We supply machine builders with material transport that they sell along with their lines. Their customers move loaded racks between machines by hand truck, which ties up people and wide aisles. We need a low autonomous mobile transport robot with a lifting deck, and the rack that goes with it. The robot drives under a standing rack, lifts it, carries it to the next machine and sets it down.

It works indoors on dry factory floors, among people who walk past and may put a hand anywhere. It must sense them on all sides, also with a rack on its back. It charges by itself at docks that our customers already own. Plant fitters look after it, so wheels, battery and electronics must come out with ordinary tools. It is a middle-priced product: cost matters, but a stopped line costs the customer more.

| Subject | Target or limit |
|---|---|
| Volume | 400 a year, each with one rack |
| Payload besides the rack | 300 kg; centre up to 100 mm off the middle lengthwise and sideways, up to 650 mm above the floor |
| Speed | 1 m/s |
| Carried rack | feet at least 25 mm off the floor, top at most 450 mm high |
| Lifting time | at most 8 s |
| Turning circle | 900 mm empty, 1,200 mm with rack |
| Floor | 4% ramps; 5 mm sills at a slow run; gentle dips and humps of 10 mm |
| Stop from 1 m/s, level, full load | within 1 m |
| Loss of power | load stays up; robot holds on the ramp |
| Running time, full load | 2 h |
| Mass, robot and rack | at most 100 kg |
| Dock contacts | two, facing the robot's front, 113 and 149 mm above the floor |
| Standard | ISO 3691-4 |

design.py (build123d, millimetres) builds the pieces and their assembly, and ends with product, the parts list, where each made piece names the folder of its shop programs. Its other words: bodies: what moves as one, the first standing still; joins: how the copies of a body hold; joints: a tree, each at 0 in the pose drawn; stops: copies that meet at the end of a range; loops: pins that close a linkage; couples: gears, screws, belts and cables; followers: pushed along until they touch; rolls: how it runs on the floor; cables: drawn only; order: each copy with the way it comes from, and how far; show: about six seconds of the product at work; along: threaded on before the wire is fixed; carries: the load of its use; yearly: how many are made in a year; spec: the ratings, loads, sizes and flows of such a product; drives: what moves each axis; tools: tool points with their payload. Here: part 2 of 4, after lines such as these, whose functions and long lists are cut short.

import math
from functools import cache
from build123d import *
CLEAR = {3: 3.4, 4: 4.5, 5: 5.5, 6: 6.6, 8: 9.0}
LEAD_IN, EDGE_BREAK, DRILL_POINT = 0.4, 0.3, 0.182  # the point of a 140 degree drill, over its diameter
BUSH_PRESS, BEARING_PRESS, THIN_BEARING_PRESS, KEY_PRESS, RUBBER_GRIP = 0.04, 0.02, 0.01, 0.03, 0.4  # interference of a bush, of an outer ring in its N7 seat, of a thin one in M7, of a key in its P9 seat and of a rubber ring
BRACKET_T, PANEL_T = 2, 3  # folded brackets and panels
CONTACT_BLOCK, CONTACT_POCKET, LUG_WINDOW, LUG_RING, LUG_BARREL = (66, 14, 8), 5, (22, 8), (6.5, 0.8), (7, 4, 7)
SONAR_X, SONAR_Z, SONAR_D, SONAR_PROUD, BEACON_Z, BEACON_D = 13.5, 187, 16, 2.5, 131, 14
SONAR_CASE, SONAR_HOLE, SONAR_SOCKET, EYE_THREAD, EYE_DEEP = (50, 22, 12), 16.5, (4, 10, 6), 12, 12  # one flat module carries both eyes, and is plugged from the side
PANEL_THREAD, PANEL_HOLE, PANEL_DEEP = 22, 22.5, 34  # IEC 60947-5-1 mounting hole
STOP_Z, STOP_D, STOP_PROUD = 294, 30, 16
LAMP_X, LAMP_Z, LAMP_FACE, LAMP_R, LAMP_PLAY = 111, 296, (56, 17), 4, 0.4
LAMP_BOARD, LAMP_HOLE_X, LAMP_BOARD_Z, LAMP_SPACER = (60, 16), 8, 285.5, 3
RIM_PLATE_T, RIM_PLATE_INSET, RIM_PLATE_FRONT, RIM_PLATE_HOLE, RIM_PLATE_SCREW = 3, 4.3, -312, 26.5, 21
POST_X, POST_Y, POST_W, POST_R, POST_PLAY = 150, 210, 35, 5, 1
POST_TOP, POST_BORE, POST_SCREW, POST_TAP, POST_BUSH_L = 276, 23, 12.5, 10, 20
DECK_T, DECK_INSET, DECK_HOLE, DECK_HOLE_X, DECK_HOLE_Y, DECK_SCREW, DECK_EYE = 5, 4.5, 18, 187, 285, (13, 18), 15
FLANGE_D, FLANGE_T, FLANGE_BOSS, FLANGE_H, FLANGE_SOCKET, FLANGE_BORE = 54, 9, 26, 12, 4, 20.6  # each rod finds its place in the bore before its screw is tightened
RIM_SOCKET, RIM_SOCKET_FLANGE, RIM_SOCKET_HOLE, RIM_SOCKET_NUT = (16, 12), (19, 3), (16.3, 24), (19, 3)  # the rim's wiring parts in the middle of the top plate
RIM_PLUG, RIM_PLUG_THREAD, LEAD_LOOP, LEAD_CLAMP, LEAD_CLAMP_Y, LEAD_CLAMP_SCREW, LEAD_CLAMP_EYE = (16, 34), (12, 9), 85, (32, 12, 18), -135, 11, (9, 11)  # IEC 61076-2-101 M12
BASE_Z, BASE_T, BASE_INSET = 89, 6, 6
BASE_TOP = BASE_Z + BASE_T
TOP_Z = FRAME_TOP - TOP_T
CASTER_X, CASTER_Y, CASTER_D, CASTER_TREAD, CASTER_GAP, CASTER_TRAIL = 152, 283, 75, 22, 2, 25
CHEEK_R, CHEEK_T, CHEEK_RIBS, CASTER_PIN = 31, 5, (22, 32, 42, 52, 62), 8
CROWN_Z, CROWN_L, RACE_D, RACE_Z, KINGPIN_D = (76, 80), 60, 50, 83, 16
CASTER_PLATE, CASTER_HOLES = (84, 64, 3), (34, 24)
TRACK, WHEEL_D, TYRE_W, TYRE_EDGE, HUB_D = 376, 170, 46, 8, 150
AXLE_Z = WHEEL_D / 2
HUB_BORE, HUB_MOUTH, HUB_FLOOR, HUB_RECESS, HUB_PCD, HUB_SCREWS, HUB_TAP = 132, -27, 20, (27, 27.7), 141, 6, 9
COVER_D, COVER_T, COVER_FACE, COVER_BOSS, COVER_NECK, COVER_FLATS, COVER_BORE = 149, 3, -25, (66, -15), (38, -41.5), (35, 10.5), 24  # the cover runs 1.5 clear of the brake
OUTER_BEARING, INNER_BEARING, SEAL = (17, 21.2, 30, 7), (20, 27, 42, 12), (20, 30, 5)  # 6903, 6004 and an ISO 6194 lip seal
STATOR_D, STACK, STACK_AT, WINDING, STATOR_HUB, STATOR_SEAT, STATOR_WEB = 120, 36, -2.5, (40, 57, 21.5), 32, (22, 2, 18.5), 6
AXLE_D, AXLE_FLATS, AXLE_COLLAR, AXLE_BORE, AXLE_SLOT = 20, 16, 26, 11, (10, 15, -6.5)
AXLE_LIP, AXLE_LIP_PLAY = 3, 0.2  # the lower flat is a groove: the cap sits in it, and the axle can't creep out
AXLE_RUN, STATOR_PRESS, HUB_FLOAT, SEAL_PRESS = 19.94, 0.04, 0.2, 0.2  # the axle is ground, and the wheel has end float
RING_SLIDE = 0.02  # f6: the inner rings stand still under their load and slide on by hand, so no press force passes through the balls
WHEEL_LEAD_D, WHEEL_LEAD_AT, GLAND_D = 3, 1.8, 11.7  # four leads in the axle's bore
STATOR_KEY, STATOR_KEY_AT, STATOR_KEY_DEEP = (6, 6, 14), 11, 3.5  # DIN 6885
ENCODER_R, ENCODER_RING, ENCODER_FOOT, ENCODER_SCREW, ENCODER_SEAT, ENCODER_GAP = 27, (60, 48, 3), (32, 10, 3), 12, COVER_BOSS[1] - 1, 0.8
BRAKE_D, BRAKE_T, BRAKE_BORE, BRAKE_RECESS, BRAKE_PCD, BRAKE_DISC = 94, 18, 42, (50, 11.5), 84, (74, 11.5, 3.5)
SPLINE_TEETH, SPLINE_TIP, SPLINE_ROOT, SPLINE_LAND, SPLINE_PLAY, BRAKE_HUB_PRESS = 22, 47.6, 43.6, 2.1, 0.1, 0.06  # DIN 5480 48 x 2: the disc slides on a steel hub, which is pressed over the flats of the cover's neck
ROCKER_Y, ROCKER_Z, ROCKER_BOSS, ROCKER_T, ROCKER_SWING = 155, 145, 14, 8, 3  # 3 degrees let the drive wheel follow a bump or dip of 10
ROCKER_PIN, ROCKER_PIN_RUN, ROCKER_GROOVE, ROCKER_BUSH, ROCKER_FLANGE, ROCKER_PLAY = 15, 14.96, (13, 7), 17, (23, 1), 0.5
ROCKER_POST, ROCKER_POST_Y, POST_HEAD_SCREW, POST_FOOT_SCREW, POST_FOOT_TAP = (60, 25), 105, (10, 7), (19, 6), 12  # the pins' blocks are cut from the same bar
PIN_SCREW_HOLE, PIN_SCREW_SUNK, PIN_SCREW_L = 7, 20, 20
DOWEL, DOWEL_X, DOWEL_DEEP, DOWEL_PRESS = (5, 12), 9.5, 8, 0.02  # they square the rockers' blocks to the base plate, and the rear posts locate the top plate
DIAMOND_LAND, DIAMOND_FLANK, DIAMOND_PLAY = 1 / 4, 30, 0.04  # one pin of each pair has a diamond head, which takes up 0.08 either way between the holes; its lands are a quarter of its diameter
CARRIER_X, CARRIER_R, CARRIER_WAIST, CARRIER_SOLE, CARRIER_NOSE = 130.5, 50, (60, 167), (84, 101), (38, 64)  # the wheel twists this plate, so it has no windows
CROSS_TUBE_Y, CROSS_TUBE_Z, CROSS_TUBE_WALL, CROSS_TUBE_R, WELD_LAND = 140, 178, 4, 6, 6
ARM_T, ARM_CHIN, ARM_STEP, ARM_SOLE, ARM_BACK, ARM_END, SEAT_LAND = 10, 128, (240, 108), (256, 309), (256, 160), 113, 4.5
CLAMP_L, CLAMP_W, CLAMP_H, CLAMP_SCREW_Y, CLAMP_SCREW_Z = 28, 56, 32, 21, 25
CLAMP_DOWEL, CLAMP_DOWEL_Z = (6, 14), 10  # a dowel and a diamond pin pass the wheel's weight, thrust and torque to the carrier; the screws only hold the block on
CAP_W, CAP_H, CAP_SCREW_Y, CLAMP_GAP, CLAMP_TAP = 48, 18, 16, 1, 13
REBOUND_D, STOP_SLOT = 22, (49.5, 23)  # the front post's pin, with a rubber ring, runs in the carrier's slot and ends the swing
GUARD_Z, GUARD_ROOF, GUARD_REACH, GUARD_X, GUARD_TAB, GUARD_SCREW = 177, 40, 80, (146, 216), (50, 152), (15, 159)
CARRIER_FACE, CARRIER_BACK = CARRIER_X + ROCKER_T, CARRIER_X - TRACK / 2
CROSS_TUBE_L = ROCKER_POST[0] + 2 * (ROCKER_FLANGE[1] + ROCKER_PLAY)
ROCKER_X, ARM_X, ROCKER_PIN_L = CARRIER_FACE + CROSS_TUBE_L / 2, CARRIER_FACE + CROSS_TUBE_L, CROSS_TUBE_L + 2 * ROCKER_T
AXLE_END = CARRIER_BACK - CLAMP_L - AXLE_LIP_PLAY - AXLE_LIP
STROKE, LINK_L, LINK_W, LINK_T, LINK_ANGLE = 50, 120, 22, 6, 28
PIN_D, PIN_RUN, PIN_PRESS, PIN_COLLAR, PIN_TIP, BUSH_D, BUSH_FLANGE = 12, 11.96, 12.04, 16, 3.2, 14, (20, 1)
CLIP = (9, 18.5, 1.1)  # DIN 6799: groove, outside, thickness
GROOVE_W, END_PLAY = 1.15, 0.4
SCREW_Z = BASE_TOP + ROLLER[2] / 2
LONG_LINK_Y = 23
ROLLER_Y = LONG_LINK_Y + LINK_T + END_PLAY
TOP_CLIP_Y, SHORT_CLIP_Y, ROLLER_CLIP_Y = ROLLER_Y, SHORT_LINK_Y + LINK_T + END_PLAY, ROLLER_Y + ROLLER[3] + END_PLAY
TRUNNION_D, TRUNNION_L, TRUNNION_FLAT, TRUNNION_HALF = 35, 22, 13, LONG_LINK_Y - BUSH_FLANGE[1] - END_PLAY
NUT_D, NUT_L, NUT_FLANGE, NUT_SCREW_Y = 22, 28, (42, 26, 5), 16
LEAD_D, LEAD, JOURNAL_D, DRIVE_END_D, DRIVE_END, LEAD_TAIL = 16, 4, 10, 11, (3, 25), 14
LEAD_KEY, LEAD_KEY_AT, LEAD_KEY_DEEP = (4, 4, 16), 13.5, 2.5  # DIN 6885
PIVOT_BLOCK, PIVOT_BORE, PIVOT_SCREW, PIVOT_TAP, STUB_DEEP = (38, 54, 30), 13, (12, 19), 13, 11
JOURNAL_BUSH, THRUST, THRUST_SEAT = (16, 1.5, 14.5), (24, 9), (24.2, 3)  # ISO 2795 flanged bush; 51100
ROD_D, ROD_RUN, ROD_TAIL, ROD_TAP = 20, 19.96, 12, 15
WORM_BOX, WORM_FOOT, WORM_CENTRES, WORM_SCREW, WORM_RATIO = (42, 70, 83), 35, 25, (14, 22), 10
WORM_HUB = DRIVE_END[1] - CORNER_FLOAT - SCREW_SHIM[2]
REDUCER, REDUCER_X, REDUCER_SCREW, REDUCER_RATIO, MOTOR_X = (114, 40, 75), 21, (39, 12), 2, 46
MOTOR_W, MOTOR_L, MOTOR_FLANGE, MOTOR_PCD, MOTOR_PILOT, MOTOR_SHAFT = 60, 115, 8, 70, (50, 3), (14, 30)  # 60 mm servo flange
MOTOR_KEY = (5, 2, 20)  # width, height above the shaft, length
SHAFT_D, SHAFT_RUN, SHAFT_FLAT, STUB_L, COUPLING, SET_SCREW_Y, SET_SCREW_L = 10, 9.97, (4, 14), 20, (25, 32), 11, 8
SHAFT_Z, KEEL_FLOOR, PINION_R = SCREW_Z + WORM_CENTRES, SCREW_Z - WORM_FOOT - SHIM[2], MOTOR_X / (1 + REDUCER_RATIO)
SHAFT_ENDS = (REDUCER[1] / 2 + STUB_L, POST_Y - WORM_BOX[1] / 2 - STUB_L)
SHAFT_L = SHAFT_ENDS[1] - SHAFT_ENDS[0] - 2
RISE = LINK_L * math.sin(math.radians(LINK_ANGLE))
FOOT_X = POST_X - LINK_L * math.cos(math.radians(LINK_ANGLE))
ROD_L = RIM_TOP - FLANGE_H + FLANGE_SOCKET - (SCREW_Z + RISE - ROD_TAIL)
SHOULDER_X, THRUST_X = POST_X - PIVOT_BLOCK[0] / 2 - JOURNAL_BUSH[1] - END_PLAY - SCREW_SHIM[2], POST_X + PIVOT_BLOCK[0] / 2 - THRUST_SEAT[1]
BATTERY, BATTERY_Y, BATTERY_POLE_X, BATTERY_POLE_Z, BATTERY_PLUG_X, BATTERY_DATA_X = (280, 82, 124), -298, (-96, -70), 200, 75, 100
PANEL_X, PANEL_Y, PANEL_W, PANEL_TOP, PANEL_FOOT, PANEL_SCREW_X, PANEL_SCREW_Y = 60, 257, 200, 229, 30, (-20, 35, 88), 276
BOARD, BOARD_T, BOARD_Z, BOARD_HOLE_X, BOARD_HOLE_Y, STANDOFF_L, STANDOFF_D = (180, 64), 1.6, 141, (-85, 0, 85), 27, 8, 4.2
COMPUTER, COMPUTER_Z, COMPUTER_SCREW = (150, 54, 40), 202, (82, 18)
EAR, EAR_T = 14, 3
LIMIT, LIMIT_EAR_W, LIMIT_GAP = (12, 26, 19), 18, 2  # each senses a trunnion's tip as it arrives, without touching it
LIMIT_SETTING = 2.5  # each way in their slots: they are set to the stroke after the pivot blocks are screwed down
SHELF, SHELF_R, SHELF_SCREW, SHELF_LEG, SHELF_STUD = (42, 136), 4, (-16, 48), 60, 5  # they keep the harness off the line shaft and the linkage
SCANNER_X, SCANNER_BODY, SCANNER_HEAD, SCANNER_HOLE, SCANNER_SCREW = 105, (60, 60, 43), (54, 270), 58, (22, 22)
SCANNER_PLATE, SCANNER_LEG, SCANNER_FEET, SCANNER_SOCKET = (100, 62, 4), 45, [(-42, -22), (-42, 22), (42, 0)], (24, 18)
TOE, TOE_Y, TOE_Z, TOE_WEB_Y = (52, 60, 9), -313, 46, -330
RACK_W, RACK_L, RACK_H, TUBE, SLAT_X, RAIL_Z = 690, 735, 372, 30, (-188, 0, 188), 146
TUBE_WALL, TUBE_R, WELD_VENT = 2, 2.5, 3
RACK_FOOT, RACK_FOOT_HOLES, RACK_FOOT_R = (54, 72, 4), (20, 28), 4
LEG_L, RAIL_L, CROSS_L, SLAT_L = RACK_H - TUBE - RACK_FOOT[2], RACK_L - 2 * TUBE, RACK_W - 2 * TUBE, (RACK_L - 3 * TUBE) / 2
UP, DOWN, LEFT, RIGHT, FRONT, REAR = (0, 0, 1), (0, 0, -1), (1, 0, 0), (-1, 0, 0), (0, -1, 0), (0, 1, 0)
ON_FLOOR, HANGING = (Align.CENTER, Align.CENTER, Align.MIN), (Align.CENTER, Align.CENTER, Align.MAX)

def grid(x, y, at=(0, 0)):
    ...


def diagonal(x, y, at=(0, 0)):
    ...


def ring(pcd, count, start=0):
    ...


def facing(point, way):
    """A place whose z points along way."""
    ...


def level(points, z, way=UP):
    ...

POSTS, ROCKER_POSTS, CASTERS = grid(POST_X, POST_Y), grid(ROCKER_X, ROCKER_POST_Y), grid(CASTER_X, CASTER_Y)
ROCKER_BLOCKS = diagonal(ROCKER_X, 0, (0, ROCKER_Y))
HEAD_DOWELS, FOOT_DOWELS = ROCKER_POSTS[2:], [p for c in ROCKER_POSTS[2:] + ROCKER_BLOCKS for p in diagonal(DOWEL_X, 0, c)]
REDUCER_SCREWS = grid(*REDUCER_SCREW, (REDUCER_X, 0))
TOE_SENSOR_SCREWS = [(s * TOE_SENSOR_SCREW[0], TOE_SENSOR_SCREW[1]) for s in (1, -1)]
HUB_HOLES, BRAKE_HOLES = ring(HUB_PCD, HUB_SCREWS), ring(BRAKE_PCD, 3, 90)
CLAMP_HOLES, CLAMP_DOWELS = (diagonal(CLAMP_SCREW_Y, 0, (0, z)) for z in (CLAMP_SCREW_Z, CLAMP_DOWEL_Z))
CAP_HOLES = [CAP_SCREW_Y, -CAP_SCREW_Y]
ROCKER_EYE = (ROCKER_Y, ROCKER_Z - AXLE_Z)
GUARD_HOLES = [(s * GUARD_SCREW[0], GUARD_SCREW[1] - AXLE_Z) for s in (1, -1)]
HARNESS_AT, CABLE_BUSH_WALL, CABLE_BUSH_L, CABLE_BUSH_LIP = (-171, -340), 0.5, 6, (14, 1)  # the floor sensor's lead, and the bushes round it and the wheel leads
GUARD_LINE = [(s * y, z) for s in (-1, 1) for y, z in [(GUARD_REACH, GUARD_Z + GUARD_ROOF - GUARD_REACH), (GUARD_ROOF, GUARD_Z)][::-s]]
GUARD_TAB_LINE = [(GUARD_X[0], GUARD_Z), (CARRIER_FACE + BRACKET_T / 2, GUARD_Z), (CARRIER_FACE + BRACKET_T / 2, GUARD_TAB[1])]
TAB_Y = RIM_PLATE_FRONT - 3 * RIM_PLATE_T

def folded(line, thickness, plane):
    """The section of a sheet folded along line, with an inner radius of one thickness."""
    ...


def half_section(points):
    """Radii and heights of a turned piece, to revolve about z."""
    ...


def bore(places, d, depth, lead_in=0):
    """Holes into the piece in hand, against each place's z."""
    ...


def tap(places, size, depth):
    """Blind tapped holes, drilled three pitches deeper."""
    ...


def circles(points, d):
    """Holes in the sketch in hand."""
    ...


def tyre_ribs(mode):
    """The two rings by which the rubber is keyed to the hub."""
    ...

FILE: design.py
AXLE_SEATS = (AXLE_RUN, INNER_BEARING[0] - RING_SLIDE, STATOR_SEAT[0] + STATOR_PRESS, OUTER_BEARING[0] - RING_SLIDE)


def axle_profiles():
    """From the clamped end to the collar, and from the outer end to the collar."""
    r, journal, seat, tip = (d / 2 for d in AXLE_SEATS)
    collar, end = COVER_BOSS[1], HUB_FLOOR + OUTER_BEARING[3]
    start = collar - INNER_BEARING[3]
    return (
        [(r - LEAD_IN, AXLE_END), (r, AXLE_END + LEAD_IN), (r, start - LEAD_IN), (journal, start), (journal, collar), (AXLE_COLLAR / 2, collar)],
        [(tip - LEAD_IN, end), (tip, end - LEAD_IN), (tip, HUB_FLOOR), (seat - LEAD_IN, HUB_FLOOR), (seat, HUB_FLOOR - LEAD_IN), (seat, STATOR_SEAT[1]), (AXLE_COLLAR / 2, STATOR_SEAT[1])],
    )


AXLE_FLAT_STARTS = {1: AXLE_END, -1: AXLE_END + AXLE_LIP}


def make_axle():
    inner, outer = axle_profiles()
    way = [(0, AXLE_SLOT[2] + DRILL_POINT * AXLE_BORE), (AXLE_BORE / 2, AXLE_SLOT[2]), (AXLE_BORE / 2, AXLE_END)]
    with BuildPart() as axle:
        revolve(half_section([*way, *inner, *outer[::-1], (0, outer[0][1])]), Axis.Z)
        for side, start in AXLE_FLAT_STARTS.items():
            with Locations((0, side * (AXLE_FLATS + AXLE_D) / 2, start)):
                Box(AXLE_D, AXLE_D, CARRIER_BACK - start, align=ON_FLOOR, mode=Mode.SUBTRACT)
        for floor, at, length, width in ((-2, AXLE_SLOT[2], AXLE_SLOT[1], AXLE_SLOT[0]), (STATOR_SEAT[0] / 2 - STATOR_KEY_DEEP, STATOR_KEY_AT, STATOR_KEY[2], STATOR_KEY[0] - KEY_PRESS)):
            with BuildSketch(Plane.YZ.offset(floor)), Locations((0, at)):
                SlotOverall(length, width, rotation=90)
            extrude(amount=AXLE_COLLAR, mode=Mode.SUBTRACT)
    return axle.part


def make_tyre():
    with BuildPart() as tyre:
        Cylinder(WHEEL_D / 2, TYRE_W)
        fillet(tyre.edges().filter_by(GeomType.CIRCLE), TYRE_EDGE)
        Hole(HUB_D / 2)
        tyre_ribs(Mode.ADD)
    return tyre.part


# Rockers. On both plates x runs to the rear and y up, from the axle.
ROCKER_CROWN = [(CROSS_TUBE_Y + s * (TUBE / 2 + WELD_LAND), CROSS_TUBE_Z + TUBE / 2 + WELD_LAND) for s in (1, -1)]


def on_plate(*points):
    """Corners that are given by their distance behind the axle and their height over the floor."""
    return [(y, z - AXLE_Z) for y, z in points]


def make_carrier():
    """Its tail stays clear of the lift, and its waist swings under the scanner."""
    (tip, root), (under, over) = ([middle + s * size / 2 for s in (-1, 1)] for middle, size in zip((-ROCKER_POST_Y, ROCKER_Z), CARRIER_NOSE))
    waist, top = CARRIER_WAIST
    with BuildPart() as carrier:
        with BuildSketch() as face:
            with BuildLine():
                Polyline(*on_plate((CARRIER_R, AXLE_Z), CARRIER_SOLE, (ROCKER_Y, CARRIER_SOLE[1]), (ROCKER_Y + ROCKER_BOSS, ROCKER_Z), *ROCKER_CROWN, (waist, top), (-waist, top),
                                   (root, over), (tip, over), (tip, under), (root, under), (-CARRIER_R, AXLE_Z)))
                ThreePointArc((-CARRIER_R, 0), (0, -CARRIER_R), (CARRIER_R, 0))
            make_face()
            fillet(face.vertices(), WELD_LAND)
            with Locations((-ROCKER_POST_Y, ROCKER_EYE[1])):
                SlotOverall(*STOP_SLOT, rotation=90, mode=Mode.SUBTRACT)
            circles([(0, 0)], AXLE_D + 0.5)
            circles([ROCKER_EYE], ROCKER_BUSH)
            circles(BRAKE_HOLES, CLEAR[4])
            circles(GUARD_HOLES, 4)
            circles(CLAMP_HOLES, 6)
            circles(CLAMP_DOWELS, CLAMP_DOWEL[0])
        extrude(amount=ROCKER_T)
    return carrier.part


def make_rocker_arm():
    """It passes outside the lift, and steps down onto the caster seat."""
    sole, (toe, heel) = BASE_Z + ROCKER_T, ARM_SOLE
    with BuildPart() as arm:
        with BuildSketch() as face:
            with BuildLine():
                Polyline(*on_plate((ROCKER_CROWN[1][0], ARM_CHIN), ARM_STEP, (toe, sole), (heel, sole), (heel, ARM_END), ARM_BACK, *ROCKER_CROWN), close=True)
            make_face()
            fillet([v for v in face.vertices() if v.Y > sole - AXLE_Z + 1], WELD_LAND)
            circles([ROCKER_EYE], ROCKER_BUSH)
        extrude(amount=ARM_T)
    return arm.part


def make_rocker_tube():
    return make_tube(CROSS_TUBE_L, wall=CROSS_TUBE_WALL, corner=CROSS_TUBE_R)


def make_caster_seat():
    """The origin lies on the swivel, and x points outward."""
    with BuildPart() as seat:
        with BuildSketch():
            with Locations((-CASTER_PLATE[0] / 2, 0)):
                RectangleRounded(CASTER_PLATE[0] / 2 + ARM_X + ARM_T + SEAT_LAND - CASTER_X, CASTER_PLATE[1], ROCKER_T / 2, align=(Align.MIN, Align.CENTER))
            circles(grid(*CASTER_HOLES), 5)
        extrude(amount=ROCKER_T)
    return seat.part


PIN_HEIGHT, ROCKER_POST_H = ROCKER_Z - BASE_TOP, TOP_Z - BASE_TOP
ROCKER_BLOCK_H = PIN_HEIGHT + ROCKER_BOSS


def pin_holder(height):
    """A bar that stands on the base plate, with the seat of a rocker pin and its set screw below."""
    with BuildPart() as bar:
        Box(*ROCKER_POST, height, align=ON_FLOOR)
        bore([facing((ROCKER_POST[0] / 2, 0, PIN_HEIGHT), LEFT)], ROCKER_PIN, ROCKER_POST[0], LEAD_IN)
        bore(level([(0, 0)], 0, DOWN), 6, PIN_HEIGHT)
        bore(level([(0, 0)], 0, DOWN), PIN_SCREW_HOLE, PIN_SCREW_SUNK)
        tap(level(grid(*POST_FOOT_SCREW), 0, DOWN), 6, POST_FOOT_TAP)
        bore(level(diagonal(DOWEL_X, 0), 0, DOWN), DOWEL[0] - DOWEL_PRESS, DOWEL_DEEP, LEAD_IN)
    return bar.part


def make_rocker_block():
    return pin_holder(ROCKER_BLOCK_H)


def make_rocker_post():
    """All four are alike: the front pair holds the stop pins, and the rear pair the dowels."""
    with BuildPart() as post:
        add(pin_holder(ROCKER_POST_H))
        tap(level(grid(*POST_HEAD_SCREW), ROCKER_POST_H), 4, POST_TAP)
        bore(level([(0, 0)], ROCKER_POST_H), DOWEL[0] - DOWEL_PRESS, DOWEL_DEEP, LEAD_IN)
    return post.part


ROCKER_PIN_END = [(ROCKER_PIN_RUN / 2 - 2 * LEAD_IN, ROCKER_PIN_L / 2), (ROCKER_PIN_RUN / 2, ROCKER_PIN_L / 2 - 2 * LEAD_IN)]


def make_rocker_pin():
    """The set screw bears in the groove."""
    r, floor, half = ROCKER_PIN_RUN / 2, ROCKER_GROOVE[0] / 2, ROCKER_GROOVE[1] / 2
    side = [(0, ROCKER_PIN_L / 2), *ROCKER_PIN_END, (r, half), (floor, half)]
    with BuildPart() as pin:
        revolve(half_section(side + [(x, -z) for x, z in side[::-1]]), Axis.Z)
    return pin.part


def make_axle_block():
    with BuildPart() as block:
        with BuildSketch():
            Rectangle(CLAMP_W, CLAMP_H, align=(Align.CENTER, Align.MIN))
            Rectangle(CLAMP_W, CLAMP_GAP, mode=Mode.SUBTRACT)
            Rectangle(AXLE_D + 0.1, AXLE_FLATS, mode=Mode.SUBTRACT)
            circles(CLAMP_HOLES, CLEAR[6])
        extrude(amount=CLAMP_L / 2, both=True)
        tap([facing((x, CLAMP_GAP / 2, 0), FRONT) for x in CAP_HOLES], 6, CLAMP_TAP)
        bore(level(CLAMP_DOWELS, CLAMP_L / 2), CLAMP_DOWEL[0] - DOWEL_PRESS, DOWEL_DEEP, LEAD_IN)
    return block.part


def make_axle_cap():
    with BuildPart() as cap:
        with BuildSketch():
            with Locations((0, -(CLAMP_GAP + CAP_H) / 2)):
                Rectangle(CAP_W, CAP_H)
            Rectangle(AXLE_D + 0.1, AXLE_FLATS, mode=Mode.SUBTRACT)
        extrude(amount=CLAMP_L / 2, both=True)
        bore([facing((x, -CLAMP_GAP / 2, 0), REAR) for x in CAP_HOLES], CLEAR[6], CAP_H)
    return cap.part


def make_mudguard():
    with BuildPart() as guard:
        extrude(folded(GUARD_LINE, BRACKET_T, Plane.YZ.offset(GUARD_X[0])), amount=GUARD_X[1] - GUARD_X[0], dir=LEFT)
        extrude(folded(GUARD_TAB_LINE, BRACKET_T, Plane.XZ), amount=GUARD_TAB[0] / 2, both=True)
        bore([facing((CARRIER_FACE, y, AXLE_Z + z), RIGHT) for y, z in GUARD_HOLES], CLEAR[4], BRACKET_T)
    return guard.part


# Lift
def make_link(length, holes):
    with BuildPart() as link:
        with BuildSketch():
            SlotCenterPoint((length / 2, 0), (length, 0), LINK_W)
            for x, d in holes:
                circles([(x, 0)], d)
        extrude(amount=LINK_T)
    return link.part


LONG_LINK_HOLES, SHORT_LINK_HOLES = [(0, BUSH_D), (LINK_L / 2, PIN_D), (LINK_L, BUSH_D)], [(0, BUSH_D), (LINK_L / 2, BUSH_D)]


def make_long_link():
    return make_link(LINK_L, LONG_LINK_HOLES)


def make_short_link():
    return make_link(LINK_L / 2, SHORT_LINK_HOLES)


def pin_end(clip, steps):
    """A pin's profile from its tip inward: the running diameter as far as the first of steps (diameter, height), then each of them."""
    r, tip = PIN_RUN / 2, clip + PIN_TIP
    points = [(r - LEAD_IN, tip), (r, tip - LEAD_IN)]
    for d, z in steps:
        points += [(points[-1][0], z + (d - PIN_RUN < 0.1) * LEAD_IN), (d / 2, z)]
    return points


TOP_PIN_END = pin_end(TOP_CLIP_Y, [(PIN_PRESS, ROD_D / 2)])
MIDDLE_PIN_END = pin_end(SHORT_CLIP_Y, [(PIN_PRESS, LONG_LINK_Y + LINK_T - LEAD_IN), (PIN_COLLAR, LONG_LINK_Y)])
TRUNNION_END = pin_end(ROLLER_CLIP_Y, [(TRUNNION_D, TRUNNION_HALF)])
STUB_END = pin_end(SHORT_CLIP_Y, [(PIN_COLLAR, ROLLER_Y - END_PLAY)])
STUB_ROOT = [(PIN_PRESS / 2 - LEAD_IN, PIVOT_BLOCK[1] / 2 - STUB_DEEP), (PIN_PRESS / 2, PIVOT_BLOCK[1] / 2 - STUB_DEEP + 1), (PIN_PRESS / 2, PIVOT_BLOCK[1] / 2), (PIN_COLLAR / 2, PIVOT_BLOCK[1] / 2)]


def clip_groove(z):
    revolve(half_section([(CLIP[0] / 2, z), (PIN_D, z), (PIN_D, z + GROOVE_W), (CLIP[0] / 2, z + GROOVE_W)]), Axis.Z, mode=Mode.SUBTRACT)


def make_pin(end, clip):
    with BuildPart() as pin:
        revolve(half_section([(0, end[0][1]), *end, *[(r, -z) for r, z in end[::-1]], (0, -end[0][1])]), Axis.Z)
        clip_groove(clip)
        clip_groove(-clip - GROOVE_W)
    return pin.part


def make_top_pin():
    return make_pin(TOP_PIN_END, TOP_CLIP_Y)


def make_middle_pin():
    return make_pin(MIDDLE_PIN_END, SHORT_CLIP_Y)


def make_pivot_stub():
    with BuildPart() as stub:
        revolve(half_section([(0, STUB_END[0][1]), *STUB_END, *STUB_ROOT[::-1], (0, STUB_ROOT[0][1])]), Axis.Z)
        clip_groove(SHORT_CLIP_Y)
    return stub.part


def make_trunnion_block():
    """z runs through the trunnions, x along the lead screw, and y points down."""
    with BuildPart() as block:
        add(make_pin(TRUNNION_END, ROLLER_CLIP_Y))
        with Locations((0, TRUNNION_FLAT)):
            Box(TRUNNION_L, TRUNNION_D, 2 * LINK_L, align=(Align.CENTER, Align.MAX, Align.CENTER), mode=Mode.INTERSECT)
        bore([facing((-TRUNNION_L / 2, 0, 0), RIGHT)], NUT_D, TRUNNION_L, LEAD_IN)
        bore([facing((-TRUNNION_L / 2, 0, s * NUT_SCREW_Y), RIGHT) for s in (1, -1)], CLEAR[4], TRUNNION_L)
    return block.part

def make_pivot_block():
    """The origin lies where the lead screw crosses the stubs."""
    length, width, _ = PIVOT_BLOCK
    with BuildPart() as block:
        with Locations((0, 0, BASE_TOP - SCREW_Z)):
            Box(*PIVOT_BLOCK, align=ON_FLOOR)
        bore([facing((-length / 2, 0, 0), RIGHT)], PIVOT_BORE, length, LEAD_IN)
        bore([facing((length / 2, 0, 0), LEFT)], *THRUST_SEAT, LEAD_IN)
        bore([facing((0, s * width / 2, 0), (0, s, 0)) for s in (1, -1)], PIN_D, width / 2, LEAD_IN)
        tap(level(diagonal(*PIVOT_SCREW), BASE_TOP - SCREW_Z, DOWN), 6, PIVOT_TAP)
    return block.part


def make_lift_rod():
    with BuildPart() as rod:
        Cylinder(ROD_RUN / 2, ROD_L, align=ON_FLOOR)
        chamfer(rod.edges().filter_by(GeomType.CIRCLE), 2 * LEAD_IN)
        bore([facing((0, ROD_D / 2, ROD_TAIL), REAR)], PIN_D, ROD_D)
        tap(level([(0, 0)], ROD_L), 8, ROD_TAP)
    return rod.part


FLANGE_OUTSIDE = [(FLANGE_BOSS / 2 - LEAD_IN, -FLANGE_H), (FLANGE_BOSS / 2, LEAD_IN - FLANGE_H), (FLANGE_BOSS / 2, -FLANGE_T), (FLANGE_D / 2 - LEAD_IN, -FLANGE_T), (FLANGE_D / 2, LEAD_IN - FLANGE_T), (FLANGE_D / 2, 0)]
FLANGE_INSIDE = [(FLANGE_BORE / 2 + LEAD_IN, -FLANGE_H), (FLANGE_BORE / 2, LEAD_IN - FLANGE_H), (FLANGE_BORE / 2, FLANGE_SOCKET - FLANGE_H), (CLEAR[8] / 2, FLANGE_SOCKET - FLANGE_H)]


def make_rod_flange():
    with BuildPart() as flange:
        revolve(half_section([*FLANGE_OUTSIDE, (CLEAR[8] / 2, 0), *FLANGE_INSIDE[::-1]]), Axis.Z)
        bore(level(grid(*DECK_SCREW), 0), 5, FLANGE_T)
        bore(level(diagonal(RIM_PLATE_SCREW, 0), 0), 4, FLANGE_T)
    return flange.part


def shaft_flats(half_length):
    """Flats for the couplings' set screws, on top of a shaft that lies along y."""
    with Locations(*[(0, s * (half_length - SHAFT_FLAT[1] / 2), SHAFT_FLAT[0]) for s in (1, -1)]):
        Box(SHAFT_D, SHAFT_FLAT[1], SHAFT_D, align=ON_FLOOR, mode=Mode.SUBTRACT)


def make_drive_shaft():
    with BuildPart() as shaft:
        Cylinder(SHAFT_RUN / 2, SHAFT_L, rotation=(90, 0, 0))
        chamfer(shaft.edges().filter_by(GeomType.CIRCLE), LEAD_IN)
        shaft_flats(SHAFT_L / 2)
    return shaft.part


# Rack: each tube lies along x, and a mitred one has its long side toward -y
def make_tube(length, mitred=False, vented=True, wall=TUBE_WALL, corner=TUBE_R):
    with BuildPart() as tube:
        with BuildSketch(Plane.YZ):
            RectangleRounded(TUBE, TUBE, corner)
            RectangleRounded(TUBE - 2 * wall, TUBE - 2 * wall, corner - wall, mode=Mode.SUBTRACT)
        extrude(amount=length / 2, both=True)
        for s in (1, -1) if mitred else ():
            split(bisect_by=Plane((s * (length - TUBE) / 2, 0, 0), z_dir=(-s, -1, 0)))
        if vented:  # in the underside
            bore(level([(0, 0)], -TUBE / 2, DOWN), WELD_VENT, wall)
    return tube.part


def make_rack_end():
    return make_tube(RACK_W, mitred=True)


def make_rack_side():
    return make_tube(RACK_L, mitred=True)


def make_rack_leg():
    # It is vented through its foot
    return make_tube(LEG_L, vented=False)


def make_rack_rail():
    return make_tube(RAIL_L)


def make_rack_cross_bar():
    return make_tube(CROSS_L)


def make_rack_slat():
    return make_tube(SLAT_L)


def make_rack_foot():
    with BuildPart() as foot:
        with BuildSketch():
            RectangleRounded(*RACK_FOOT[:2], RACK_FOOT_R)
            circles(grid(*RACK_FOOT_HOLES) + [(0, 0)], CLEAR[5])
        extrude(amount=RACK_FOOT[2])
    return foot.part


# Standard parts: head diameter, head height and key size by thread
CAP_HEAD = {3: (5.5, 3, 2.5), 4: (7, 4, 3), 5: (8.5, 5, 4), 6: (10, 6, 5)}
BUTTON_HEAD = {3: (5.7, 1.65, 2), 4: (7.6, 2.2, 2.5), 5: (9.5, 2.75, 3), 6: (10.5, 3.3, 4), 8: (14, 4.4, 5)}
SUNK_HEAD = {4: (8.96, 2.48, 2.5), 5: (11.2, 3.1, 3)}


def hexagon(across, z, depth, mode=Mode.ADD):
    with BuildSketch(Plane.XY.offset(z)) as sketch:
        RegularPolygon(across / 2, 6, major_radius=False)
    extrude(sketch.sketch, amount=depth, mode=mode)


@cache
def make_screw(name):
    standard, size = name.split(" M")
    d, length = map(int, size.split("x"))
    head, high, key = {"ISO4762": CAP_HEAD, "ISO7380": BUTTON_HEAD, "ISO10642": SUNK_HEAD, "ISO4026": {4: (4, 3, 2), 6: (6, 4, 3)}}[standard][d]
    crown = {
        "ISO4762": [(d / 2, 0), (head / 2, 0), (head / 2, high), (0, high)],
        "ISO7380": [(d / 2, 0), (head / 2, 0), (head / 2, 0.15 * high), (0.43 * head, 0.55 * high), (0.7 * key, high), (0, high)],
        "ISO10642": [(d / 2, -high), (head / 2, 0), (0, 0)],
        "ISO4026": [(d / 2, 0), (0, 0)],
    }[standard]
    with BuildPart() as screw:
        revolve(half_section([(0, -length), (0.39 * d, -length), (d / 2, 0.11 * d - length), *crown]), Axis.Z)
        hexagon(key, crown[-1][1], -0.6 * high, Mode.SUBTRACT)
    return screw.part


def make_sleeve(outside, inside, length, flange=None):
    with BuildPart() as sleeve:
        Cylinder(outside / 2, length, align=ON_FLOOR)
        if flange:
            Cylinder(flange[0] / 2, flange[1], align=HANGING)
        if inside:
            Hole(inside / 2)
    return sleeve.part


def make_inner_ring(bearing):
    return make_sleeve(bearing[1], bearing[0], bearing[3])


def make_outer_ring(bearing):
    with BuildPart() as race:
        Cylinder(bearing[2] / 2, bearing[3], align=ON_FLOOR)
        chamfer(race.edges().filter_by(GeomType.CIRCLE), LEAD_IN)
        Hole(bearing[1] / 2 + 0.05)
    return race.part


def make_hex(across, thread, length):
    """A nut or a threaded spacer."""
    with BuildPart() as nut:
        hexagon(across, 0, length)
        Hole(thread / 2)
    return nut.part


def make_shelf_leg():
    with BuildPart() as leg:
        hexagon(7, 0, SHELF_LEG)
        Cylinder(2, SHELF_STUD, align=HANGING)
        bore(level([(0, 0)], SHELF_LEG), 4, 10)
    return leg.part


def make_dowel(d, length):
    with BuildPart() as dowel:
        Cylinder(d / 2, length, align=ON_FLOOR)
        chamfer(dowel.edges().filter_by(GeomType.CIRCLE), d / 10)
    return dowel.part


def make_diamond_pin(d, length):
    """A dowel whose head is relieved toward its mate, which lies along x."""
    r, land = (d - DIAMOND_PLAY) / 2, DIAMOND_LAND * d / 2
    waist = land + r * math.tan(math.radians(DIAMOND_FLANK))
    with BuildPart() as pin:
        add(make_dowel(d - DIAMOND_PLAY, length))
        with BuildSketch():
            Polygon((waist, 0), (land, r), (-land, r), (-waist, 0), (-land, -r), (land, -r), align=None)
        extrude(amount=length, mode=Mode.INTERSECT)
        revolve(half_section([(0, 0), (0.4 * d, 0), (d / 2, d / 10), (d / 2, DOWEL_DEEP), (0, DOWEL_DEEP)]), Axis.Z)
    return pin.part


def make_lead_clamp():
    with BuildPart() as clamp:
        Box(*LEAD_CLAMP, align=HANGING)
        bore([facing((0, LEAD_CLAMP[1] / 2, -LEAD_CLAMP_EYE[1]), REAR)], LEAD_CLAMP_EYE[0], LEAD_CLAMP[1])
        bore(level(diagonal(LEAD_CLAMP_SCREW, 0), 0), 4, POST_TAP)
    return clamp.part


def make_ring_lug():
    """The crimp barrel stands up beside the screw."""
    reach, d, length = LUG_BARREL
    with BuildPart() as lug:
        with BuildSketch():
            Circle(LUG_RING[0] / 2)
            Rectangle(reach, d - 1, align=(Align.MIN, Align.CENTER))
            circles([(0, 0)], 3.2)
        extrude(amount=LUG_RING[1])
        with Locations((reach, 0)):
            Cylinder(d / 2, length, align=ON_FLOOR)
    return lug.part


def make_lock_nut():
    with BuildPart() as nut:
        hexagon(16, 0, 8.4)
        Cylinder(7.5, 11.4, align=ON_FLOOR)
        Hole(JOURNAL_D / 2)
    return nut.part


def make_clip():
    with BuildPart() as clip:
        with BuildSketch():
            Circle(CLIP[1] / 2)
            Circle(CLIP[0] / 2, mode=Mode.SUBTRACT)
            Rectangle(CLIP[1], 0.85 * CLIP[0], align=(Align.MIN, Align.CENTER), mode=Mode.SUBTRACT)
        extrude(amount=CLIP[2])
    return clip.part


def make_key(size):
    """A parallel key on z = 0, along x."""
    with BuildPart() as key:
        with BuildSketch():
            SlotOverall(size[2], size[0])
        extrude(amount=size[1])
    return key.part


def make_slot_bush():
    with BuildPart() as bush:
        with BuildSketch():
            SlotOverall(AXLE_SLOT[1] + RUBBER_GRIP, AXLE_SLOT[0] + RUBBER_GRIP)
            offset(amount=-CABLE_BUSH_WALL - RUBBER_GRIP / 2, mode=Mode.SUBTRACT)
        extrude(amount=-CABLE_BUSH_L - 1)
    return bush.part


def make_axle_gland():
    """Squeezed by the bore, it seals round the four leads and takes their pull."""
    with BuildPart() as gland:
        add(make_sleeve(GLAND_D, 0, CABLE_BUSH_L, CABLE_BUSH_LIP))
        with Locations(*grid(WHEEL_LEAD_AT, WHEEL_LEAD_AT)):
            Hole(WHEEL_LEAD_D / 2)
    return gland.part


# Bought units
def make_caster_plate():
    with BuildPart() as plate:
        with BuildSketch(Plane.XY.offset(BASE_Z)):
            RectangleRounded(*CASTER_PLATE[:2], 8)
            circles(grid(*CASTER_HOLES), CLEAR[5])
        extrude(amount=-CASTER_PLATE[2])
        revolve(half_section([(0, CROWN_Z[0] + 1), (KINGPIN_D, CROWN_Z[0] + 1), (KINGPIN_D, CROWN_Z[1]), (KINGPIN_D / 2, CROWN_Z[1]), (KINGPIN_D / 2, RACE_Z), (RACE_D / 2, RACE_Z), (RACE_D / 2, BASE_Z - 1), (0, BASE_Z - 1)]), Axis.Z)
    return plate.part


def make_caster_fork():
    """The wheels trail toward +y."""
    inside, axle = CASTER_GAP / 2 + CASTER_TREAD + 0.5, (CASTER_TRAIL, CASTER_D / 2)
    with BuildPart() as fork:
        with BuildSketch(Plane.YZ):
            with BuildLine():
                eye = CenterArc(axle, CHEEK_R, 205, 175)
                Polyline(eye @ 1, (CROWN_L / 2 + 8, CROWN_Z[1]), (8 - CROWN_L / 2, CROWN_Z[1]), (8 - CROWN_L / 2, CROWN_Z[0] - 6), eye @ 0)
            make_face()
        extrude(amount=inside + CHEEK_T, both=True)
        fillet([e for f in fork.faces().filter_by(Axis.X) for e in f.edges() if e.center().Z < CROWN_Z[1] - 1], CHEEK_T - 2)
        Box(2 * inside, 4 * CASTER_D, CROWN_Z[0], align=ON_FLOOR, mode=Mode.SUBTRACT)
        with Locations(*[(s * (inside + CHEEK_T), CASTER_TRAIL - 2, z) for s in (1, -1) for z in CHEEK_RIBS]):
            Box(1.2, CHEEK_R + 4, 1.5, mode=Mode.SUBTRACT)
        with Locations((0, *axle)):
            Cylinder(CASTER_PIN / 2, 2 * inside + 2, rotation=(0, 90, 0))
        with Locations((0, 0, CROWN_Z[0])):
            Cylinder(RACE_D / 2, RACE_Z - CROWN_Z[0], align=ON_FLOOR)
        bore(level([(0, 0)], RACE_Z), KINGPIN_D + 0.1, RACE_Z - CROWN_Z[0])
        bore(level([(0, 0)], CROWN_Z[0], DOWN), 2 * KINGPIN_D + 1, CROWN_Z[1] - CROWN_Z[0] + 0.1)
    return fork.part


def make_caster_wheel():
    with BuildPart() as wheel:
        Cylinder(CASTER_D / 2, CASTER_TREAD)
        fillet(wheel.edges().filter_by(GeomType.CIRCLE), 4)
        Cylinder(CASTER_PIN, CASTER_TREAD + 0.8)
        Hole(CASTER_PIN / 2 + 0.03)
    return wheel.part


def make_stator():
    (inner, outer, coil), (seat, low, high), stack = WINDING, STATOR_SEAT, STACK / 2
    wound = [(inner, -coil), (outer, -coil), (outer, -stack), (STATOR_D / 2, -stack), (STATOR_D / 2, stack), (outer, stack), (outer, coil), (inner, coil)]
    with BuildPart() as stator:
        revolve(half_section([(seat / 2, low), (inner, low), *[(r, STACK_AT + z) for r, z in wound], (inner, low + STATOR_WEB), (STATOR_HUB / 2, low + STATOR_WEB), (STATOR_HUB / 2, high), (seat / 2, high)]), Axis.Z)
        Box(seat / 2 - STATOR_KEY_DEEP + STATOR_KEY[1] + 0.3, STATOR_KEY[0], 2 * coil, align=(Align.MIN, Align.CENTER, Align.CENTER), mode=Mode.SUBTRACT)
        bore(level(diagonal(ENCODER_SCREW, 0, (0, ENCODER_R)), low, DOWN), 3, STATOR_WEB)
    return stator.part


def make_encoder_head():
    with BuildPart() as head:
        Box(*ENCODER_FOOT, align=HANGING)
        Box(ENCODER_SCREW, ENCODER_FOOT[1], STATOR_SEAT[1] - ENCODER_SEAT - ENCODER_RING[2] - ENCODER_GAP, align=HANGING)
        bore(level(diagonal(ENCODER_SCREW, 0), 0), CLEAR[3], ENCODER_FOOT[2])
    return head.part


def make_brake():
    d, z, t = BRAKE_DISC
    with BuildPart() as brake:
        add(make_sleeve(BRAKE_D, BRAKE_BORE, BRAKE_T))
        bore(level([(0, 0)], z + t + 0.15), d + 2, t + 0.3)
        bore(level([(0, 0)], BRAKE_T), *BRAKE_RECESS)
        bore(level(BRAKE_HOLES, 0, DOWN), 4, 10)
    return brake.part


def spline(play=0):
    """The teeth of the brake's hub; their 30 degree flanks are straight"""
    deep = (SPLINE_TIP - SPLINE_ROOT) / 2 + LEAD_IN
    with BuildSketch() as teeth:
        Circle(SPLINE_ROOT / 2 + play)
        with PolarLocations(SPLINE_TIP / 2 + play, SPLINE_TEETH):
            Trapezoid(SPLINE_LAND + 2 * deep * math.tan(math.radians(30)), deep, 60, rotation=-90, align=(Align.CENTER, Align.MAX))
    return teeth.sketch


def make_brake_hub():
    """The end on z = 0 finds the disc as the wheel slides in."""
    flats, length = COVER_FLATS
    with BuildPart() as hub:
        revolve(half_section([(0, 0), (SPLINE_TIP / 2 - 1, 0), (SPLINE_TIP / 2 + 1, 2), (SPLINE_TIP / 2 + 1, length), (0, length)]), Axis.Z)
        extrude(spline(), amount=length, mode=Mode.INTERSECT)
        with BuildSketch():
            Circle(COVER_NECK[0] / 2)
            Rectangle(SPLINE_TIP, flats, mode=Mode.INTERSECT)
        extrude(amount=length, mode=Mode.SUBTRACT)
    return hub.part


def make_brake_disc():
    with BuildPart() as disc:
        Cylinder(BRAKE_DISC[0] / 2, BRAKE_DISC[2], align=ON_FLOOR)
        extrude(spline(SPLINE_PLAY), amount=BRAKE_DISC[2], mode=Mode.SUBTRACT)
    return disc.part


def make_lead_screw():
    """Along z, from the middle of its gearbox; the keyway faces +x."""
    end = THRUST_X + THRUST[1]
    with BuildPart() as screw:
        revolve(half_section([(0, DRIVE_END[0]), (DRIVE_END_D / 2 - 0.01, DRIVE_END[0]), (DRIVE_END_D / 2 - 0.01, DRIVE_END[1]), (LEAD_D / 2, DRIVE_END[1]), (LEAD_D / 2, SHOULDER_X), (JOURNAL_D / 2 - 0.02, SHOULDER_X),
                              (JOURNAL_D / 2 - 0.02, end - 3), (JOURNAL_D / 2, end - 3), (JOURNAL_D / 2, end + LEAD_TAIL), (0, end + LEAD_TAIL)]), Axis.Z)
        with BuildSketch(Plane.YZ.offset(DRIVE_END_D / 2 - LEAD_KEY_DEEP)), Locations((0, LEAD_KEY_AT)):
            SlotOverall(LEAD_KEY[2], LEAD_KEY[0] - KEY_PRESS, rotation=90)
        extrude(amount=LEAD_KEY[1], mode=Mode.SUBTRACT)
    return screw.part


def make_lead_nut():
    with BuildPart() as nut:
        with BuildSketch():
            Circle(NUT_FLANGE[0] / 2)
            Rectangle(NUT_FLANGE[1], NUT_FLANGE[0], mode=Mode.INTERSECT)
            circles(diagonal(0, NUT_SCREW_Y), 4)
        extrude(amount=-NUT_FLANGE[2])
        Cylinder(NUT_D / 2 - 0.02, NUT_L, align=ON_FLOOR)
        Hole(LEAD_D / 2 + 0.03)
    return nut.part


def make_worm_housing():
    """The origin lies on the hollow output shaft, which runs along x; the worm comes in from +y."""
    with BuildPart() as housing:
        with BuildSketch(Plane.YZ), Locations((0, WORM_BOX[2] / 2 - WORM_FOOT)):
            RectangleRounded(*WORM_BOX[1:], 5)
        extrude(amount=WORM_BOX[0] / 2, both=True)
        Cylinder(10.03, WORM_BOX[0], rotation=(0, 90, 0), mode=Mode.SUBTRACT)
        Cylinder(18.5, 14.2, rotation=(0, 90, 0), mode=Mode.SUBTRACT)
        bore([facing((0, WORM_BOX[1] / 2, WORM_CENTRES), REAR)], SHAFT_D + 0.06, WORM_BOX[1] - 4)
        with Locations((0, 0, WORM_CENTRES)):
            Cylinder(7.5, 30.2, rotation=(90, 0, 0), mode=Mode.SUBTRACT)
        bore(level(grid(*WORM_SCREW), -WORM_FOOT, DOWN), 5, 10)
    return housing.part


def make_worm_wheel():
    with BuildPart() as wheel:
        Cylinder(10, 2 * WORM_HUB, rotation=(0, 90, 0))
        Cylinder(17.9, 14, rotation=(0, 90, 0))
        Cylinder(DRIVE_END_D / 2, 2 * WORM_HUB, rotation=(0, 90, 0), mode=Mode.SUBTRACT)
        Box(2 * WORM_HUB, LEAD_KEY[0], DRIVE_END_D / 2 - LEAD_KEY_DEEP + LEAD_KEY[1] + 0.3, align=ON_FLOOR, mode=Mode.SUBTRACT)
    return wheel.part


def make_worm():
    reach = WORM_BOX[1] / 2 + STUB_L
    with BuildPart() as worm:
        with BuildSketch(Plane.XZ.offset(-reach)):
            Circle(SHAFT_RUN / 2)
        extrude(amount=reach + WORM_BOX[1] / 2 - 5)
        Cylinder(7, 30, rotation=(90, 0, 0))
        shaft_flats(reach)
    return worm.part


def make_reducer_housing():
    """The origin lies on the output shaft, which runs along y; the motor goes on at -y."""
    with BuildPart() as housing:
        with BuildSketch(Plane.XZ), Locations((REDUCER_X, BASE_TOP - SHAFT_Z + REDUCER[2] / 2)):
            RectangleRounded(REDUCER[0], REDUCER[2], 4)
        extrude(amount=REDUCER[1] / 2, both=True)
        for x, d, width in ((0, SHAFT_D + 0.06, REDUCER[1]), (0, 2 * (MOTOR_X - PINION_R) + 2, 12.2), (MOTOR_X, 2 * PINION_R + 2, 12.2)):
            with Locations((x, 0, 0)):
                Cylinder(d / 2, width, rotation=(90, 0, 0), mode=Mode.SUBTRACT)
        face = facing((MOTOR_X, -REDUCER[1] / 2, 0), FRONT)
        bore([face], MOTOR_PILOT[0] + 0.05, MOTOR_PILOT[1] + 0.5)
        bore([face], 20.06, REDUCER[1] - 4)
        bore([face * Pos(p) for p in ring(MOTOR_PCD, 4, 45)], 4, 11)
        bore(level(REDUCER_SCREWS, BASE_TOP - SHAFT_Z, DOWN), 5, 9)
    return housing.part


def make_reducer_output():
    with BuildPart() as output:
        Cylinder(SHAFT_RUN / 2, 2 * SHAFT_ENDS[0], rotation=(90, 0, 0))
        Cylinder(MOTOR_X - PINION_R - 0.1, 12, rotation=(90, 0, 0))
        shaft_flats(SHAFT_ENDS[0])
    return output.part


def make_reducer_input():
    with BuildPart() as pinion:
        Cylinder(10, MOTOR_SHAFT[1])
        Cylinder(PINION_R, 12)
        Hole(MOTOR_SHAFT[0] / 2)
        Box(MOTOR_KEY[0], MOTOR_SHAFT[0] / 2 + MOTOR_KEY[1] + 0.2, MOTOR_SHAFT[1], align=(Align.CENTER, Align.MIN, Align.CENTER), mode=Mode.SUBTRACT)
    return pinion.part


def make_lift_motor():
    """The flange lies on z = 0 and the body above it, with brake and encoder at the far end."""
    with BuildPart() as motor:
        with BuildSketch():
            RectangleRounded(MOTOR_W, MOTOR_W, 5)
            circles(ring(MOTOR_PCD, 4, 45), CLEAR[4])
        extrude(amount=MOTOR_FLANGE)
        with BuildSketch():
            Rectangle(MOTOR_W, MOTOR_W)
            Rectangle(MOTOR_W + 1, MOTOR_W + 1, rotation=45, mode=Mode.INTERSECT)
        extrude(amount=MOTOR_L)
        Cylinder(MOTOR_PILOT[0] / 2, MOTOR_PILOT[1], align=HANGING)
        with Locations((0, MOTOR_W / 2, MOTOR_L - 45), (0, MOTOR_W / 2, MOTOR_L - 15)):
            Box(16, 16, 14)
        bore(level([(0, 0)], -MOTOR_PILOT[1], DOWN), MOTOR_SHAFT[0] + 0.06, MOTOR_L - 10)
        bore(level([(0, 0)], 60.1), 28, 45.2)
    return motor.part


def make_lift_rotor():
    d, length = MOTOR_SHAFT
    with BuildPart() as rotor:
        revolve(half_section([(0, -length), (d / 2, -length), (d / 2, 15), (13, 15), (13, 60), (d / 2, 60), (d / 2, MOTOR_L - 15), (0, MOTOR_L - 15)]), Axis.Z)
        with Locations((0, 0, 2 - length)):
            Box(MOTOR_KEY[0], d / 2 + MOTOR_KEY[1], MOTOR_KEY[2], align=(Align.CENTER, Align.MIN, Align.MIN))
    return rotor.part


def make_coupling():
    with BuildPart() as coupling:
        Cylinder(COUPLING[0] / 2, COUPLING[1], rotation=(90, 0, 0))
        Cylinder(SHAFT_D / 2, COUPLING[1], rotation=(90, 0, 0), mode=Mode.SUBTRACT)
        bore(level(diagonal(0, SET_SCREW_Y), COUPLING[0] / 2), 4, COUPLING[0] / 2)
    return coupling.part


def unit_case(size, sockets):
    """The case of the unit in hand, with its sockets (x, width and, in a double row, y) on top."""
    with BuildSketch() as plan:
        RectangleRounded(*size[:2], 3)
    extrude(plan.sketch, amount=size[2])
    for x, width, *row in sockets:
        with Locations((x, sum(row), size[2])):
            Box(width, SOCKET_W, SOCKET_H, align=ON_FLOOR)


def make_unit(size, sockets):
    """A cased unit with an ear at each end."""
    with BuildPart() as unit:
        with BuildSketch():
            RectangleRounded(size[0] + 2 * EAR, min(size[1], 2 * EAR), 2)
            circles(diagonal((size[0] + EAR) / 2, 0), CLEAR[4])
        extrude(amount=EAR_T)
        unit_case(size, sockets)
    return unit.part


def make_limit_switch():
    with BuildPart() as switch:
        with BuildSketch():
            RectangleRounded(LIMIT[0] + 2 * EAR, LIMIT_EAR_W, 2)
            with Locations(*diagonal((LIMIT[0] + EAR) / 2, 0)):
                SlotCenterToCenter(2 * LIMIT_SETTING, CLEAR[3], mode=Mode.SUBTRACT)
        extrude(amount=EAR_T)
        unit_case(LIMIT, ONE_SOCKET.values())
    return switch.part


def make_battery():
    with BuildPart() as battery:
        Box(*BATTERY, align=ON_FLOOR)
        fillet(battery.edges(), 3)
        with Locations(*[facing((x, BATTERY[1] / 2, BATTERY_POLE_Z - BASE_TOP - BRACKET_T), REAR) for x in (*BATTERY_POLE_X, BATTERY_PLUG_X, BATTERY_DATA_X)]):
            Cylinder(8, SOCKET_H, align=ON_FLOOR)
    return battery.part


def make_computer():
    """Its back lies on z = 0; the sockets are in the finned face."""
    with BuildPart() as computer:
        with BuildSketch():
            RectangleRounded(2 * COMPUTER_SCREW[0] + 10, COMPUTER[1], 3)
            circles(grid(*COMPUTER_SCREW), CLEAR[3])
        extrude(amount=EAR_T)
        Box(*COMPUTER, align=ON_FLOOR)
        with Locations((0, 12, COMPUTER[2])), GridLocations(8, 0, 17, 1):
            Box(4, 30, 12, mode=Mode.SUBTRACT)
        with Locations(*[(x, COMPUTER_SOCKET_Y, COMPUTER[2]) for x in COMPUTER_SOCKET_X]):
            Box(15, SOCKET_W, 2, align=ON_FLOOR)
    return computer.part


def make_scanner():
    """It looks toward -y, and is plugged from the side."""
    with BuildPart() as scanner:
        with BuildSketch():
            RectangleRounded(*SCANNER_BODY[:2], 4)
        extrude(amount=SCANNER_BODY[2])
        Cylinder(SCANNER_HEAD[0] / 2, SCANNER_HEAD[1] - TOP_Z + SCANNER_LEG, align=ON_FLOOR)
        fillet(scanner.edges().group_by(Axis.Z)[-1], 4)
        with Locations((-SCANNER_BODY[0] / 2, 0, SCANNER_SOCKET[1])):
            Box(2 * SOCKET_H, SCANNER_SOCKET[0], 2 * SOCKET_W)
        bore(level(grid(*SCANNER_SCREW), 0, DOWN), 4, 8)
    return scanner.part


def make_floor_sensor():
    with BuildPart() as sensor:
        with BuildSketch():
            RectangleRounded(*TOE[:2], 3)
        extrude(amount=TOE[2])
        bore(level([(x, y - TOE_Y) for x, y in TOE_SENSOR_SCREWS], TOE[2]), 3, 6)
    return sensor.part


def panel_barrel(thread, deep):
    """The threaded neck of a panel fitting, behind z = 0."""
    Cylinder(thread / 2, deep, align=HANGING)


def make_sonar():
    """z = 0 is the shell's outer face."""
    with BuildPart() as sonar:
        with Locations(*[(x, 0, -BLOCK_BACK) for x, _ in diagonal(SONAR_X, 0)]):
            Cylinder(SONAR_D / 2, BLOCK_BACK + SONAR_PROUD, align=ON_FLOOR)
        fillet(sonar.edges().group_by(Axis.Z)[-1], SONAR_PROUD)
        with BuildSketch(Plane.XY.offset(-BLOCK_BACK)):
            RectangleRounded(*SONAR_CASE[:2], 2)
        extrude(amount=-SONAR_CASE[2])
        with Locations((-SONAR_CASE[0] / 2, 0, -BLOCK_BACK - SONAR_CASE[2] / 2)):
            Box(2 * SONAR_SOCKET[0], *SONAR_SOCKET[1:])
    return sonar.part


def make_rim_socket():
    with BuildPart() as socket:
        hexagon(RIM_SOCKET_FLANGE[0], 0, RIM_SOCKET_FLANGE[1])
        Cylinder(RIM_PLUG_THREAD[0] / 2, RIM_SOCKET_FLANGE[1] + RIM_PLUG_THREAD[1], align=ON_FLOOR)
        panel_barrel(*RIM_SOCKET)
    return socket.part


def make_rim_plug():
    with BuildPart() as plug:
        Cylinder(RIM_PLUG[0] / 2, RIM_PLUG[1], align=ON_FLOOR)
        chamfer(plug.edges().group_by(Axis.Z)[-1], 2)
        bore(level([(0, 0)], 0, DOWN), RIM_PLUG_THREAD[0], RIM_PLUG_THREAD[1] + 2)
    return plug.part


def make_beacon():
    with BuildPart() as beacon:
        Cylinder(BEACON_D / 2, 5, align=ON_FLOOR)
        fillet(beacon.edges().group_by(Axis.Z)[-1], 4.5)
        panel_barrel(EYE_THREAD, EYE_DEEP)
    return beacon.part


def make_stop_button():
    with BuildPart() as button:
        revolve(half_section([(0, 0), (13, 0), (13, 4), (10, 4), (10, 7), (STOP_D / 2, 7), (STOP_D / 2, STOP_PROUD), (0, STOP_PROUD)]), Axis.Z)
        fillet(button.edges().group_by(Axis.Z)[-1], 5)
        panel_barrel(PANEL_THREAD, PANEL_DEEP)
    return button.part


def make_control(knob):
    """A 22 mm panel fitting; knob is the width, height and depth of what the hand works, and a round one has equal sides."""
    with BuildPart() as control:
        Cylinder(14, 2, align=ON_FLOOR)
        with BuildSketch():
            RectangleRounded(*knob[:2], min(knob[:2]) / 2 - 0.1)
        extrude(amount=knob[2])
        panel_barrel(PANEL_THREAD, PANEL_DEEP)
    return control.part


# Sockets of the units: their places along each case, and their widths
SOCKET_W, SOCKET_H, COMPUTER_SOCKET_X, COMPUTER_SOCKET_Y = 10, 8, (-25, 0, 25, 50), -15
WHEEL_DRIVER_SOCKETS = {"right motor": (-65, 16), "right encoder": (-50, 10), "right brake": (-38, 8), "plus": (-22, 10), "minus": (-8, 10), "bus": (10, 14), "torque off": (25, 8), "left brake": (38, 8), "left encoder": (50, 10), "left motor": (65, 16)}
LIFT_DRIVER_SOCKETS = {"motor": (-42, 14), "encoder": (-24, 12), "limits": (-8, 10), "plus": (8, 10), "minus": (22, 10), "torque off": (31.5, 6), "bus": (42, 12)}
CONTACTOR_SOCKETS = {"coil and mirror": (-14, 8), "in": (0, 9), "out": (14, 9)}
SAFETY_ROWS = {-7: ("right speed", "left speed", "wheel torque off", "stop", "lift torque off", "lift ends", "coil and mirror"), 7: ("right fields", "right scanner", "left fields", "left scanner", "supply", "board", "reset", "pilot")}
SAFETY_SOCKETS = {name: (12 * (k - (len(row) - 1) / 2), 9, y) for y, row in SAFETY_ROWS.items() for k, name in enumerate(row)}
CONVERTER_SOCKETS = {"left scanner": (-30, 10), "right scanner": (-10, 10), "controller": (10, 10), "in": (30, 10)}
SCANNER_SOCKETS = {"supply": (6, -5), "Ethernet": (6, 5), "OSSDs": (-6, 5), "fields": (-6, -5)}
PRECHARGE_SOCKETS = {"start": (-11, 8), "in": (0, 8), "out": (11, 8)}
DIODE_SOCKETS = {"in": (-10, 8), "out": (10, 8)}
FUSE_SOCKETS = {"in": (-20, 10), "out": (20, 10)}
NOSE_SOCKETS = {"shell": (-8, 12), "frame": (8, 12)}
CHARGE_SOCKETS = {"shell": (-8, 8), "frame": (8, 8)}  # two keyed poles for charging and four for the sensors, so each of the shell's leads fits only its own plug
ONE_SOCKET = {"lead": (0, 8)}
# Plugs of the control board
BOARD_PLUGS = {"supply": (70, 23), "safety": (48, 25), "bus": (20, 25), "lamps": (-14, 25), "sensors": (-38, 25), "speaker": (-62, 25), "converter": (68, -25), "computer supply": (14, -25), "computer data": (-30, -25)}
LAMP_PLUG = (24, 0)

# Places. Each list runs left then right, and front pair before rear pair.
SIDES = ["left", "right"]
DRIVES = [Rot(0, 0, 0), Rot(0, 0, 180)]
HUBS = [d * Location(Plane((TRACK / 2, 0, AXLE_Z), x_dir=REAR, z_dir=LEFT)) for d in DRIVES]
CORNERS = [f"{end} {side}" for end in ("front", "rear") for side in SIDES]
SWIVELS = [Pos(x, y) * Rot(0, 0, 180 if y < 0 else 0) for x, y in CASTERS]
PLATES = {x: [Location(Plane((at, 0, AXLE_Z), x_dir=REAR, z_dir=LEFT)) for at in (x, -x - t)] for x, t in ((CARRIER_X, ROCKER_T), (ARM_X, ARM_T))}
POST_PLACES, BLOCK_PLACES = ([Pos(x, y, BASE_TOP) * Rot(0, 0, 0 if x > 0 else 180) for x, y in points] for points in (ROCKER_POSTS, ROCKER_BLOCKS))
DOWELS_AT = level(FOOT_DOWELS, BASE_TOP + DOWEL_DEEP, DOWN) + level(HEAD_DOWELS, TOP_Z - DOWEL_DEEP)
LIFTS = [Pos(0, y, SCREW_Z) * Rot(0, 0, 0 if x > 0 else 180) for x, y in POSTS]
WORMS = [Pos(0, -POST_Y, SCREW_Z), Pos(0, POST_Y, SCREW_Z) * Rot(0, 0, 180)]
FOOT, KNEE, HEAD, PIVOT = (FOOT_X, 0), ((FOOT_X + POST_X) / 2, RISE / 2), (POST_X, RISE), (POST_X, 0)
ALONG_SCREW = Location(Plane((0, 0, 0), x_dir=UP, z_dir=LEFT))
MOTOR_AT = Location(Plane((MOTOR_X, -REDUCER[1] / 2, SHAFT_Z), x_dir=LEFT, z_dir=FRONT))
COUPLINGS = [Pos(0, s * y, SHAFT_Z) for s in (-1, 1) for y in (SHAFT_ENDS[0] + 0.5, SHAFT_ENDS[1] - 0.5)]

BATTERY_AT = Pos(0, BATTERY_Y, BASE_TOP + BRACKET_T)
PANEL_FACE = PANEL_Y + PANEL_T / 2
BOARD_AT = Location(Plane((PANEL_X, PANEL_FACE - PANEL_T + STANDOFF_L, BOARD_Z), x_dir=RIGHT, z_dir=REAR))
COMPUTER_AT = Location(Plane((PANEL_X, PANEL_FACE, COMPUTER_Z), x_dir=RIGHT, z_dir=REAR))
LAMP_BOARDS_AT = [Location(Plane((s * LAMP_X, TAB_Y - RIM_PLATE_T / 2 - LAMP_SPACER, LAMP_BOARD_Z), x_dir=LEFT, z_dir=FRONT)) for s in (1, -1)]
SCANNERS_AT = [d * Pos(SCANNER_X, 0, TOP_Z - SCANNER_LEG) * Rot(0, 0, 90) for d in DRIVES]
